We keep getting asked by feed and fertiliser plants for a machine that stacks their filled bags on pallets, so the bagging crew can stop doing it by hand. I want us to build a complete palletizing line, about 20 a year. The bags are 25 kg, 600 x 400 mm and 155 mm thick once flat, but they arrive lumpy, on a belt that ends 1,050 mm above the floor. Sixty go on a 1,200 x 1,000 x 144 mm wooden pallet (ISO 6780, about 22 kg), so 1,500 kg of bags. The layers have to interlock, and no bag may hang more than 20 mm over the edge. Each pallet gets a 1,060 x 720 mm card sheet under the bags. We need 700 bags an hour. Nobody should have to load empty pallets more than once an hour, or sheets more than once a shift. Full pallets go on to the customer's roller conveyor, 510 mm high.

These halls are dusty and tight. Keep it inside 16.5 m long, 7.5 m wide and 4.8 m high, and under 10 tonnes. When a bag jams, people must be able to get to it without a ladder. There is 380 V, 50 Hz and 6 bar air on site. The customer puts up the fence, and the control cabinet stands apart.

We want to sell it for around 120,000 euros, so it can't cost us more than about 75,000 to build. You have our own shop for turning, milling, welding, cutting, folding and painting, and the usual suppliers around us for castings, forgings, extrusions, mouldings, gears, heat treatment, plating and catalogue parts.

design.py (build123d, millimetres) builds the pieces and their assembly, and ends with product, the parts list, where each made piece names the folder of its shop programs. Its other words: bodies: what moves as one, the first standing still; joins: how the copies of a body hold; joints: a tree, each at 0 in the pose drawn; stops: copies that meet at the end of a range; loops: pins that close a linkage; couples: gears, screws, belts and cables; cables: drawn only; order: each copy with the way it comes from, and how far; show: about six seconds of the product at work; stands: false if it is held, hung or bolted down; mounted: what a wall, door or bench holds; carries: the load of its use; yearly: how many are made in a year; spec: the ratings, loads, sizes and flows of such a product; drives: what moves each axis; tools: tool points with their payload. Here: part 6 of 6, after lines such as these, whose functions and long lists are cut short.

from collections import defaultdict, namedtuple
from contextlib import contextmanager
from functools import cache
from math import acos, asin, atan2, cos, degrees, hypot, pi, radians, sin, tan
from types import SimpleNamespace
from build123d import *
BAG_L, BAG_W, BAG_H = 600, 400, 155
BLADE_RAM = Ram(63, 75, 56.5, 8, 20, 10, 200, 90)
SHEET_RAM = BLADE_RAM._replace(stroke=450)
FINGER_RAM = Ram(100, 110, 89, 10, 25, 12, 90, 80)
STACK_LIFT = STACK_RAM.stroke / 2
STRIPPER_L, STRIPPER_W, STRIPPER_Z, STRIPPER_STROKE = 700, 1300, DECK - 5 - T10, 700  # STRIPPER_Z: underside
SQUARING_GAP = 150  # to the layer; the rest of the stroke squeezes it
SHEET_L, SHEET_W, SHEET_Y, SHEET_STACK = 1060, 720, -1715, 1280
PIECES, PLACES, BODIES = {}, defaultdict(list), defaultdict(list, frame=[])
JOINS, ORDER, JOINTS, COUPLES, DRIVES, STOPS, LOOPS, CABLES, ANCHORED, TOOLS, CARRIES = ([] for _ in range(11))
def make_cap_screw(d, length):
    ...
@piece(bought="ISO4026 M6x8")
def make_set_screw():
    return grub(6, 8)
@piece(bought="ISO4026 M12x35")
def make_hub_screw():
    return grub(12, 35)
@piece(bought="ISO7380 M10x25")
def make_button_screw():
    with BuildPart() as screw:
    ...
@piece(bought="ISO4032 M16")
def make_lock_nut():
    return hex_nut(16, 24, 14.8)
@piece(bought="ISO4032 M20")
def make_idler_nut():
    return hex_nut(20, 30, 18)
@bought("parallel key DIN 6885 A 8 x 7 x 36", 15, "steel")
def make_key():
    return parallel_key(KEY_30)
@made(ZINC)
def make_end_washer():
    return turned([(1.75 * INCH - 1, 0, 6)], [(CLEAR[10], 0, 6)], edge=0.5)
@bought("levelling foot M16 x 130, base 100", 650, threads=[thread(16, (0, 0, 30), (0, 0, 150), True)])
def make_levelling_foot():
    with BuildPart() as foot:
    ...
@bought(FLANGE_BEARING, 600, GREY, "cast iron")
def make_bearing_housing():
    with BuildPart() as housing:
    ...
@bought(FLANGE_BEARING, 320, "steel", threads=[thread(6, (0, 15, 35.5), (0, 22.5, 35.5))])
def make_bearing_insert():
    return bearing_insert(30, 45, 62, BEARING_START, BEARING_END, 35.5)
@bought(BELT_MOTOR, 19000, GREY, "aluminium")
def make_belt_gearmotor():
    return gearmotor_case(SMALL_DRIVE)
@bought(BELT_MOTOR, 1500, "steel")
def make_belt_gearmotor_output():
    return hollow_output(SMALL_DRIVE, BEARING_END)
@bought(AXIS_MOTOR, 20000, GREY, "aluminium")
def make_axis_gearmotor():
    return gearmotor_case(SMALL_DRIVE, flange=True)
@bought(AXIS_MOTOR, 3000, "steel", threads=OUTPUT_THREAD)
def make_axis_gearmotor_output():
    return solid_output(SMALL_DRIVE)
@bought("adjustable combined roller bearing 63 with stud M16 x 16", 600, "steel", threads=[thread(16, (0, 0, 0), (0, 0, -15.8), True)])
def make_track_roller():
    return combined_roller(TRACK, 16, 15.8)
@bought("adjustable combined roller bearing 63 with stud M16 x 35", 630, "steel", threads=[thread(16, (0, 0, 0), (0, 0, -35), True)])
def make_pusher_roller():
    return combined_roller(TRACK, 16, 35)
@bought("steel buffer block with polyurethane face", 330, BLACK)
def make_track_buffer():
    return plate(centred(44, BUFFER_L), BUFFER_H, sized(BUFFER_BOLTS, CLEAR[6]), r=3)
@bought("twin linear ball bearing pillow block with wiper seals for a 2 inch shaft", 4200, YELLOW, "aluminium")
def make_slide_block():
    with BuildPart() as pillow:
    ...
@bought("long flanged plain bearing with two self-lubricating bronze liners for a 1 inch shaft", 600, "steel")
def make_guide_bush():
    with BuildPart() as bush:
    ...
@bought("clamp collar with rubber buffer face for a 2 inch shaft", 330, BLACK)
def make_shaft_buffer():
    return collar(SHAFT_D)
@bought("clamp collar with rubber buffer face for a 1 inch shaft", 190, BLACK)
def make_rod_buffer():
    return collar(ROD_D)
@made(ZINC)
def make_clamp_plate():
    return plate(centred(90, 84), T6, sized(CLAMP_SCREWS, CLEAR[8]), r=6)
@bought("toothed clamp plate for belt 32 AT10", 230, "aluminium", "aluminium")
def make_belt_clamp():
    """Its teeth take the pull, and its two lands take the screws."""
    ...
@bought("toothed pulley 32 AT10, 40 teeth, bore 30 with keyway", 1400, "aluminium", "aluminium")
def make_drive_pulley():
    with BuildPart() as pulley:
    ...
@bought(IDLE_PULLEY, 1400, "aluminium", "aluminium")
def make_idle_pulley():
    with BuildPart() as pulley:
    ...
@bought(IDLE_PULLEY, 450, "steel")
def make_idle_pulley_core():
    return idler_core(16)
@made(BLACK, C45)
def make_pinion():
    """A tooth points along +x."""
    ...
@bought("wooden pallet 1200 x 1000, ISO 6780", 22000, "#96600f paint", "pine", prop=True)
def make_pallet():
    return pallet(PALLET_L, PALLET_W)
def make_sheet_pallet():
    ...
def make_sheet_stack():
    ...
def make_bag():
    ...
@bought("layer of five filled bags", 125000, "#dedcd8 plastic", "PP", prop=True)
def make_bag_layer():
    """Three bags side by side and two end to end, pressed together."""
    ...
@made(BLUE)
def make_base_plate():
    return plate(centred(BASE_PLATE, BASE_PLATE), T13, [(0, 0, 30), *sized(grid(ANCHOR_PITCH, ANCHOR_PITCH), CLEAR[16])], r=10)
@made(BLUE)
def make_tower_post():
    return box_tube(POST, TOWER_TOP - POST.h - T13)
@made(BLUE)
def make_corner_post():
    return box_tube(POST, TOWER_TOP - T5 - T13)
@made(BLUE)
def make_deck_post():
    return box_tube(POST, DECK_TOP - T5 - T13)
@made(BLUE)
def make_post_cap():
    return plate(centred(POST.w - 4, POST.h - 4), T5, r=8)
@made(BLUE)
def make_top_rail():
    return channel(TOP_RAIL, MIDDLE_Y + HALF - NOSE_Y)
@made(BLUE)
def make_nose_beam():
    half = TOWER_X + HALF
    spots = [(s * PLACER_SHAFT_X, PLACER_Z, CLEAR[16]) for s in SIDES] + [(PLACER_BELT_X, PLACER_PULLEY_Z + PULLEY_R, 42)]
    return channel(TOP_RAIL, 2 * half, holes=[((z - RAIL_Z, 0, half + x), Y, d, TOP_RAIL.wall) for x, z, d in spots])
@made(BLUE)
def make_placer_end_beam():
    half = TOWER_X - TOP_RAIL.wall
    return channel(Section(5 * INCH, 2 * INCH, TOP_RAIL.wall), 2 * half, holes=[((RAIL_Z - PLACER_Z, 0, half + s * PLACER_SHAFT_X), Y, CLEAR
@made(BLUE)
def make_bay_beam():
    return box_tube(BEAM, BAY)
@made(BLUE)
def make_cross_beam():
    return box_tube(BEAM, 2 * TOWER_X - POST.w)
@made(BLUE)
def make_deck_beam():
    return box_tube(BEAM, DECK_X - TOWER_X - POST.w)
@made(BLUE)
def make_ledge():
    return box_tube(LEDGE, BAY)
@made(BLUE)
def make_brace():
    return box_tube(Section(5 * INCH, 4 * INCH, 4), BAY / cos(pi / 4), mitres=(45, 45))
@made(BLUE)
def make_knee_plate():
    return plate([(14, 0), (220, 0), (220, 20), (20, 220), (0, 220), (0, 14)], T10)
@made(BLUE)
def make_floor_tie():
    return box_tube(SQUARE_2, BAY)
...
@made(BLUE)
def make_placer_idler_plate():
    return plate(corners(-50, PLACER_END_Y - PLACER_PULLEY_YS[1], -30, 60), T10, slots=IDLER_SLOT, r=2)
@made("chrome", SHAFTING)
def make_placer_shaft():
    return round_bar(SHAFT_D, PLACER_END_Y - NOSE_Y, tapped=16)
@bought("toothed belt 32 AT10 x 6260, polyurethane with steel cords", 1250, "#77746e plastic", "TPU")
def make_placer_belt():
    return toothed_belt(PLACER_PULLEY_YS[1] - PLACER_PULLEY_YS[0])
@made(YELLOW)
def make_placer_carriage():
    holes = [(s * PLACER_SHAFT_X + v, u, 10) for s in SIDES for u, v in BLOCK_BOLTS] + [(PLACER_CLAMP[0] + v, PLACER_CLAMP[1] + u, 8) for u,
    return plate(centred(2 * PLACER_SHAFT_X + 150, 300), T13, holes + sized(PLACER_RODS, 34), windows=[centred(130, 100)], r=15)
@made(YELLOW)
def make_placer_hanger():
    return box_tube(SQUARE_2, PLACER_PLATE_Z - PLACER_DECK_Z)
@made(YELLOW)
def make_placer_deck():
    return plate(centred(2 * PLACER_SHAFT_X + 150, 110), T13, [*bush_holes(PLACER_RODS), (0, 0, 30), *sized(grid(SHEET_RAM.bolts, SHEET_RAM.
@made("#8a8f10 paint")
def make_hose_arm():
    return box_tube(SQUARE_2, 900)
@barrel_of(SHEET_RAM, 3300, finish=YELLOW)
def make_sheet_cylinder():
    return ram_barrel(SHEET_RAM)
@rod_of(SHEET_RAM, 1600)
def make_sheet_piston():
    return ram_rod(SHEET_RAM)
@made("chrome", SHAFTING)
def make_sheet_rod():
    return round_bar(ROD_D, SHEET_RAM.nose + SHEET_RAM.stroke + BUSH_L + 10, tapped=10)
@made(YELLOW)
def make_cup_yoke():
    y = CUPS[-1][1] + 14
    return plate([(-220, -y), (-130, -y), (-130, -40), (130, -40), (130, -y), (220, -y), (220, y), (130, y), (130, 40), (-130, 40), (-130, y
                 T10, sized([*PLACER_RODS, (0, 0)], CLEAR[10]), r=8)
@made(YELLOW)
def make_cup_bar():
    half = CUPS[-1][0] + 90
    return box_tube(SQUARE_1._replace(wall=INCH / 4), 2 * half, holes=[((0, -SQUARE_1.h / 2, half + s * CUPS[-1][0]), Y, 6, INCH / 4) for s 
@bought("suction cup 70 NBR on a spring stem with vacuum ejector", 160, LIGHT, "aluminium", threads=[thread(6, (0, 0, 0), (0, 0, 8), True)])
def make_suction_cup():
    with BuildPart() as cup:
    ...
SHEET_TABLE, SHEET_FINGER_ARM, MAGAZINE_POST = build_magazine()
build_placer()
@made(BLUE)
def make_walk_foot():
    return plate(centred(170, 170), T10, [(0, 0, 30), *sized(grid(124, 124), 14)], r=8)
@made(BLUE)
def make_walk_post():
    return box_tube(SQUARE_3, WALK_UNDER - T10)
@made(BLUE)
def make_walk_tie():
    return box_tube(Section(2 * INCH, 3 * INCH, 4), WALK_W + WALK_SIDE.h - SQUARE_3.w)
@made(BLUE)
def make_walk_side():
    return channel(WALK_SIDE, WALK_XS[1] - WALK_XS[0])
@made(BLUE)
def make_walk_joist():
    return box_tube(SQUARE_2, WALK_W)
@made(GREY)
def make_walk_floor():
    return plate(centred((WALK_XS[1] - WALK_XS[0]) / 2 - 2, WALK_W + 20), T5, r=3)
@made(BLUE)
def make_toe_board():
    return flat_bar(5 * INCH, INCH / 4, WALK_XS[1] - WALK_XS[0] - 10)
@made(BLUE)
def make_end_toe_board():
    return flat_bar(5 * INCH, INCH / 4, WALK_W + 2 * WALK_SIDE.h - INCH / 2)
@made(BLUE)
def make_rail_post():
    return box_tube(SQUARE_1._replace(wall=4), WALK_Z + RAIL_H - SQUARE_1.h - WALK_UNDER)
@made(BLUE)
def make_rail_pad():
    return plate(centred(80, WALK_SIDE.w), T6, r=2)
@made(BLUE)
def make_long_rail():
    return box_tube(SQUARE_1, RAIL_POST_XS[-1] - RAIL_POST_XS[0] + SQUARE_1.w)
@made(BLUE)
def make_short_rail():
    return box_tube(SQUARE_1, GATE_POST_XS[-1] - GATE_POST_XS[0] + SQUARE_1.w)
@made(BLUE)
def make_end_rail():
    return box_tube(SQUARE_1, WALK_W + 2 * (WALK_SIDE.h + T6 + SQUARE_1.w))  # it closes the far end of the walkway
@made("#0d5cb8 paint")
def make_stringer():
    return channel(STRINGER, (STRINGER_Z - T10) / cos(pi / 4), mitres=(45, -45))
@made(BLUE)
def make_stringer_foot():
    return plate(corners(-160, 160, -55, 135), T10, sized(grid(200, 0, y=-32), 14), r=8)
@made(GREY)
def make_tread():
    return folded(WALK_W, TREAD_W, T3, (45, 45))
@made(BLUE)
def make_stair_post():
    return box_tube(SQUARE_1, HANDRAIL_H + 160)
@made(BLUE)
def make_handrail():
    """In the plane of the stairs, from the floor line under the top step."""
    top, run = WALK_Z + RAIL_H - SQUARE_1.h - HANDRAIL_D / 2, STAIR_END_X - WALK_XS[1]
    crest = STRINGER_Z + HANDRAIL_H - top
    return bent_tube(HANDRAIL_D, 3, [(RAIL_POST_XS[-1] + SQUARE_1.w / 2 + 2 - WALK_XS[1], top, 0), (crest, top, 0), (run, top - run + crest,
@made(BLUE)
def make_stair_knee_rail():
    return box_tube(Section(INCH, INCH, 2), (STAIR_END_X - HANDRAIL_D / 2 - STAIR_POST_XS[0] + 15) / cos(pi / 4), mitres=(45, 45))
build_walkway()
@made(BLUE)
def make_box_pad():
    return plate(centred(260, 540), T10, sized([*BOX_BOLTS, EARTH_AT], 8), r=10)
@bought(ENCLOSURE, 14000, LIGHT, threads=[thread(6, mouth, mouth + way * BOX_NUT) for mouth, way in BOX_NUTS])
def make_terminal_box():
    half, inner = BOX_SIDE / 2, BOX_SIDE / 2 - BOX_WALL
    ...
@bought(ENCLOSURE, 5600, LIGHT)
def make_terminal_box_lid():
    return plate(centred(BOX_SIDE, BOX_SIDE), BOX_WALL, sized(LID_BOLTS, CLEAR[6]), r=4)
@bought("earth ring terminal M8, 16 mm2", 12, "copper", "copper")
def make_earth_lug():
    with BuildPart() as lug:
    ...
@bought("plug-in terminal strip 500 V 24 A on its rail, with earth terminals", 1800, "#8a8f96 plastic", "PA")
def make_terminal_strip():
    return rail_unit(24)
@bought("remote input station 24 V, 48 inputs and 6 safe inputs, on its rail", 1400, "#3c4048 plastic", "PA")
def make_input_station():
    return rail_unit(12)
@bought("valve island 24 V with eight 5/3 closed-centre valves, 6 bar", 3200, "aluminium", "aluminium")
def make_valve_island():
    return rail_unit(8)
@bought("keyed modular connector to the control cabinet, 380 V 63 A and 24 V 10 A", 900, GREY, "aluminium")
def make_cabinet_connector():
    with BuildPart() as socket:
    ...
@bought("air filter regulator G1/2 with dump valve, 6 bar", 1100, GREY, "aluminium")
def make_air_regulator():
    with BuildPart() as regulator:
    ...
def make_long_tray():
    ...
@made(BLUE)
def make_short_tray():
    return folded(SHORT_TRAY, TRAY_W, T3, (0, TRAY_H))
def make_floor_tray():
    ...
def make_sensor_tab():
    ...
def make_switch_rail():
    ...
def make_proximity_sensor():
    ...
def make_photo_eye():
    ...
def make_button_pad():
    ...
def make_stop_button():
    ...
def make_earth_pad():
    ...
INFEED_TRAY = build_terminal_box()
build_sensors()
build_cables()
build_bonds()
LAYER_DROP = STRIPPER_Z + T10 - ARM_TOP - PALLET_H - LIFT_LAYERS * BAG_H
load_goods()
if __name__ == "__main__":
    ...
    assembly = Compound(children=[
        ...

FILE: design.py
        *[place * make_long_tray() for place in PLACES["Long tray"]],  # Long tray
        *[place * make_floor_tray() for place in PLACES["Floor tray"]],  # Floor tray
        *[place * make_switch_rail() for place in PLACES["Switch rail"]],  # Switch rail
        *[place * make_sensor_tab() for place in PLACES["Sensor tab"]],  # Sensor tab
        *[place * make_proximity_sensor() for place in PLACES["Proximity sensor"]],  # Proximity sensor
        *[place * make_photo_eye() for place in PLACES["Photo eye"]],  # Photo eye
        *[place * make_button_pad() for place in PLACES["Button pad"]],  # Button pad
        *[place * make_stop_button() for place in PLACES["Stop button"]],  # Stop button
        *[place * make_earth_pad() for place in PLACES["Earth pad"]],  # Earth pad
        *[place * make_sheet_pallet() for place in PLACES["Sheet pallet"]],  # Sheet pallet
        *[place * make_sheet_stack() for place in PLACES["Sheet stack"]],  # Sheet stack
        *[place * make_bag() for place in PLACES["Bag"]],  # Bag
        *[place * make_cap_screw(5, 8) for place in PLACES["Cap screw M5x8"]],  # Cap screw M5x8
        *[place * make_cap_screw(6, 12) for place in PLACES["Cap screw M6x12"]],  # Cap screw M6x12
        *[place * make_cap_screw(6, 16) for place in PLACES["Cap screw M6x16"]],  # Cap screw M6x16
        *[place * make_cap_screw(6, 30) for place in PLACES["Cap screw M6x30"]],  # Cap screw M6x30
        *[place * make_cap_screw(8, 12) for place in PLACES["Cap screw M8x12"]],  # Cap screw M8x12
        *[place * make_cap_screw(8, 25) for place in PLACES["Cap screw M8x25"]],  # Cap screw M8x25
        *[place * make_cap_screw(8, 30) for place in PLACES["Cap screw M8x30"]],  # Cap screw M8x30
        *[place * make_cap_screw(8, 40) for place in PLACES["Cap screw M8x40"]],  # Cap screw M8x40
        *[place * make_cap_screw(8, 50) for place in PLACES["Cap screw M8x50"]],  # Cap screw M8x50
        *[place * make_cap_screw(10, 20) for place in PLACES["Cap screw M10x20"]],  # Cap screw M10x20
        *[place * make_cap_screw(10, 25) for place in PLACES["Cap screw M10x25"]],  # Cap screw M10x25
        *[place * make_cap_screw(10, 30) for place in PLACES["Cap screw M10x30"]],  # Cap screw M10x30
        *[place * make_cap_screw(10, 45) for place in PLACES["Cap screw M10x45"]],  # Cap screw M10x45
        *[place * make_cap_screw(10, 55) for place in PLACES["Cap screw M10x55"]],  # Cap screw M10x55
        *[place * make_cap_screw(12, 25) for place in PLACES["Cap screw M12x25"]],  # Cap screw M12x25
        *[place * make_cap_screw(12, 30) for place in PLACES["Cap screw M12x30"]],  # Cap screw M12x30
        *[place * make_cap_screw(12, 40) for place in PLACES["Cap screw M12x40"]],  # Cap screw M12x40
        *[place * make_cap_screw(12, 70) for place in PLACES["Cap screw M12x70"]],  # Cap screw M12x70
        *[place * make_cap_screw(16, 35) for place in PLACES["Cap screw M16x35"]],  # Cap screw M16x35
        *[place * make_cap_screw(16, 40) for place in PLACES["Cap screw M16x40"]],  # Cap screw M16x40
        *[place * make_cap_screw(16, 45) for place in PLACES["Cap screw M16x45"]],  # Cap screw M16x45
        *[place * make_cap_screw(16, 50) for place in PLACES["Cap screw M16x50"]],  # Cap screw M16x50
        *[place * make_cap_screw(16, 80) for place in PLACES["Cap screw M16x80"]],  # Cap screw M16x80
        *[place * make_cap_screw(20, 50) for place in PLACES["Cap screw M20x50"]],  # Cap screw M20x50
        *[place * make_cap_screw(20, 80) for place in PLACES["Cap screw M20x80"]],  # Cap screw M20x80
        *[place * make_cap_screw(20, 100) for place in PLACES["Cap screw M20x100"]],  # Cap screw M20x100
    ])

product = {
    "name": "High-level bag palletizer",
    "yearly": 20,

    "pieces": {name: entry for name, entry in PIECES.items() if PLACES[name]},
    "bodies": BODIES,
    "joins": JOINS,
    "joints": JOINTS,
    "stops": STOPS,
    "loops": LOOPS,
    "couples": COUPLES,
    "drives": DRIVES,
    "tools": TOOLS,
    # The control cabinet stands apart; everything from it comes through the connector on the terminal box.
    # 380 V 50 Hz, 63 A behind the cabinet's isolator and fuses: a breaker and an inverter for each gearmotor (7 belts, 4 roller beds, pusher, stripper, 2 squaring plates, turner traverse,
    #   sheet table, sheet traverse: 1.6 to 3.6 A, twice that at peak), one 7.5 kW inverter with braking resistor for both lift motors
    #   (6.5 A each), and a servo drive for the turner. Each motor has one 11 mm hybrid cable to the terminal strip: 4 x 1 mm2 (13 A)
    #   with the earth, a pair from its inverter's brake output, and a screened pair for the encoder.
    # 24 V, fused at 10 A, from the cabinet's supply: the two flattener jacks (4.2 A each, on one controller that keeps them in step, each with its own
    #   11 mm cable), the valve island and the input station.
    # Earth: 16 mm2 from the terminal strip to a screw of its own in the tower, and from there to each roller bed, the dispenser, the magazine and the
    #   infeed stand; each motor, and with it each carriage that bears one, is earthed through its cable.
    # Air, 6 bar, through the regulator to the valve island: two 8 mm hoses to each cylinder, one to the ejectors of the suction cups.
    #   A third reed switch on the dispenser's cylinder stops it at the second pallet.
    # Each stop button has a two-channel 5 mm cable to the safe inputs. The safety relay then takes the torque off all drives,
    #   sets the brakes and shuts the valves, whose closed centres hold the dispenser and the blade. The line stands in the user's fence,
    #   whose gates and light curtain go to the same relay
    # The leads of the cylinders' reed switches, and the ties that hold the cables to the frame, are left out
    "cables": CABLES,
    "order": ORDER,
    "stands": False,
    "mounted": ANCHORED,  # the floor anchors are left out
    "carries": CARRIES,
    "spec": {"grams": 8700000, "volts": 380},
    "show": [
        {"move": {"right squaring": SQUARING_GAP, "left squaring": SQUARING_GAP, "turner": 90, "turner traverse": 200, "front fingers rod": FINGER_RAM.stroke,
                  "rear fingers rod": FINGER_RAM.stroke, "sheet head": -SHEET_RAM.stroke, "sheet table": -95, "outfeed bed": 75, "full pallet": 50}, "seconds": 1},
        {"move": {"stripper": STRIPPER_STROKE, "front paddle rod": PADDLE_OUT, "rear paddle rod": PADDLE_OUT, "dispenser": STACK_LIFT, "pallet stack": STACK_LIFT, "sheet head": 0}, "seconds": 1.4},
        {"move": {"squared layer": LAYER_DROP}, "seconds": 0.2},
        {"move": {"lift": -BAG_H, "squared layer": LAYER_DROP + BAG_H, "right squaring": 0, "left squaring": 0}, "seconds": 0.8},
        {"move": {"stripper": 0, "sheet traverse": 900, "empty pallet": 600, "dispenser bed": 900, "loading bed": 900,
                  **{f"{name} belt": 360 for name in ("spacing", "flattener", "press", "buffer")}, "incline belt": -360,
                  **{name: 400 for name in BODIES if " bag " in name}}, "seconds": 1.6},
        {"move": {"pusher": 950, "grouped layer": 917, "sheet traverse": -SHEET_Y}, "seconds": 1.4},
        {"move": {"blade": BLADE_RAM.stroke}, "seconds": 0.6},
    ],
}
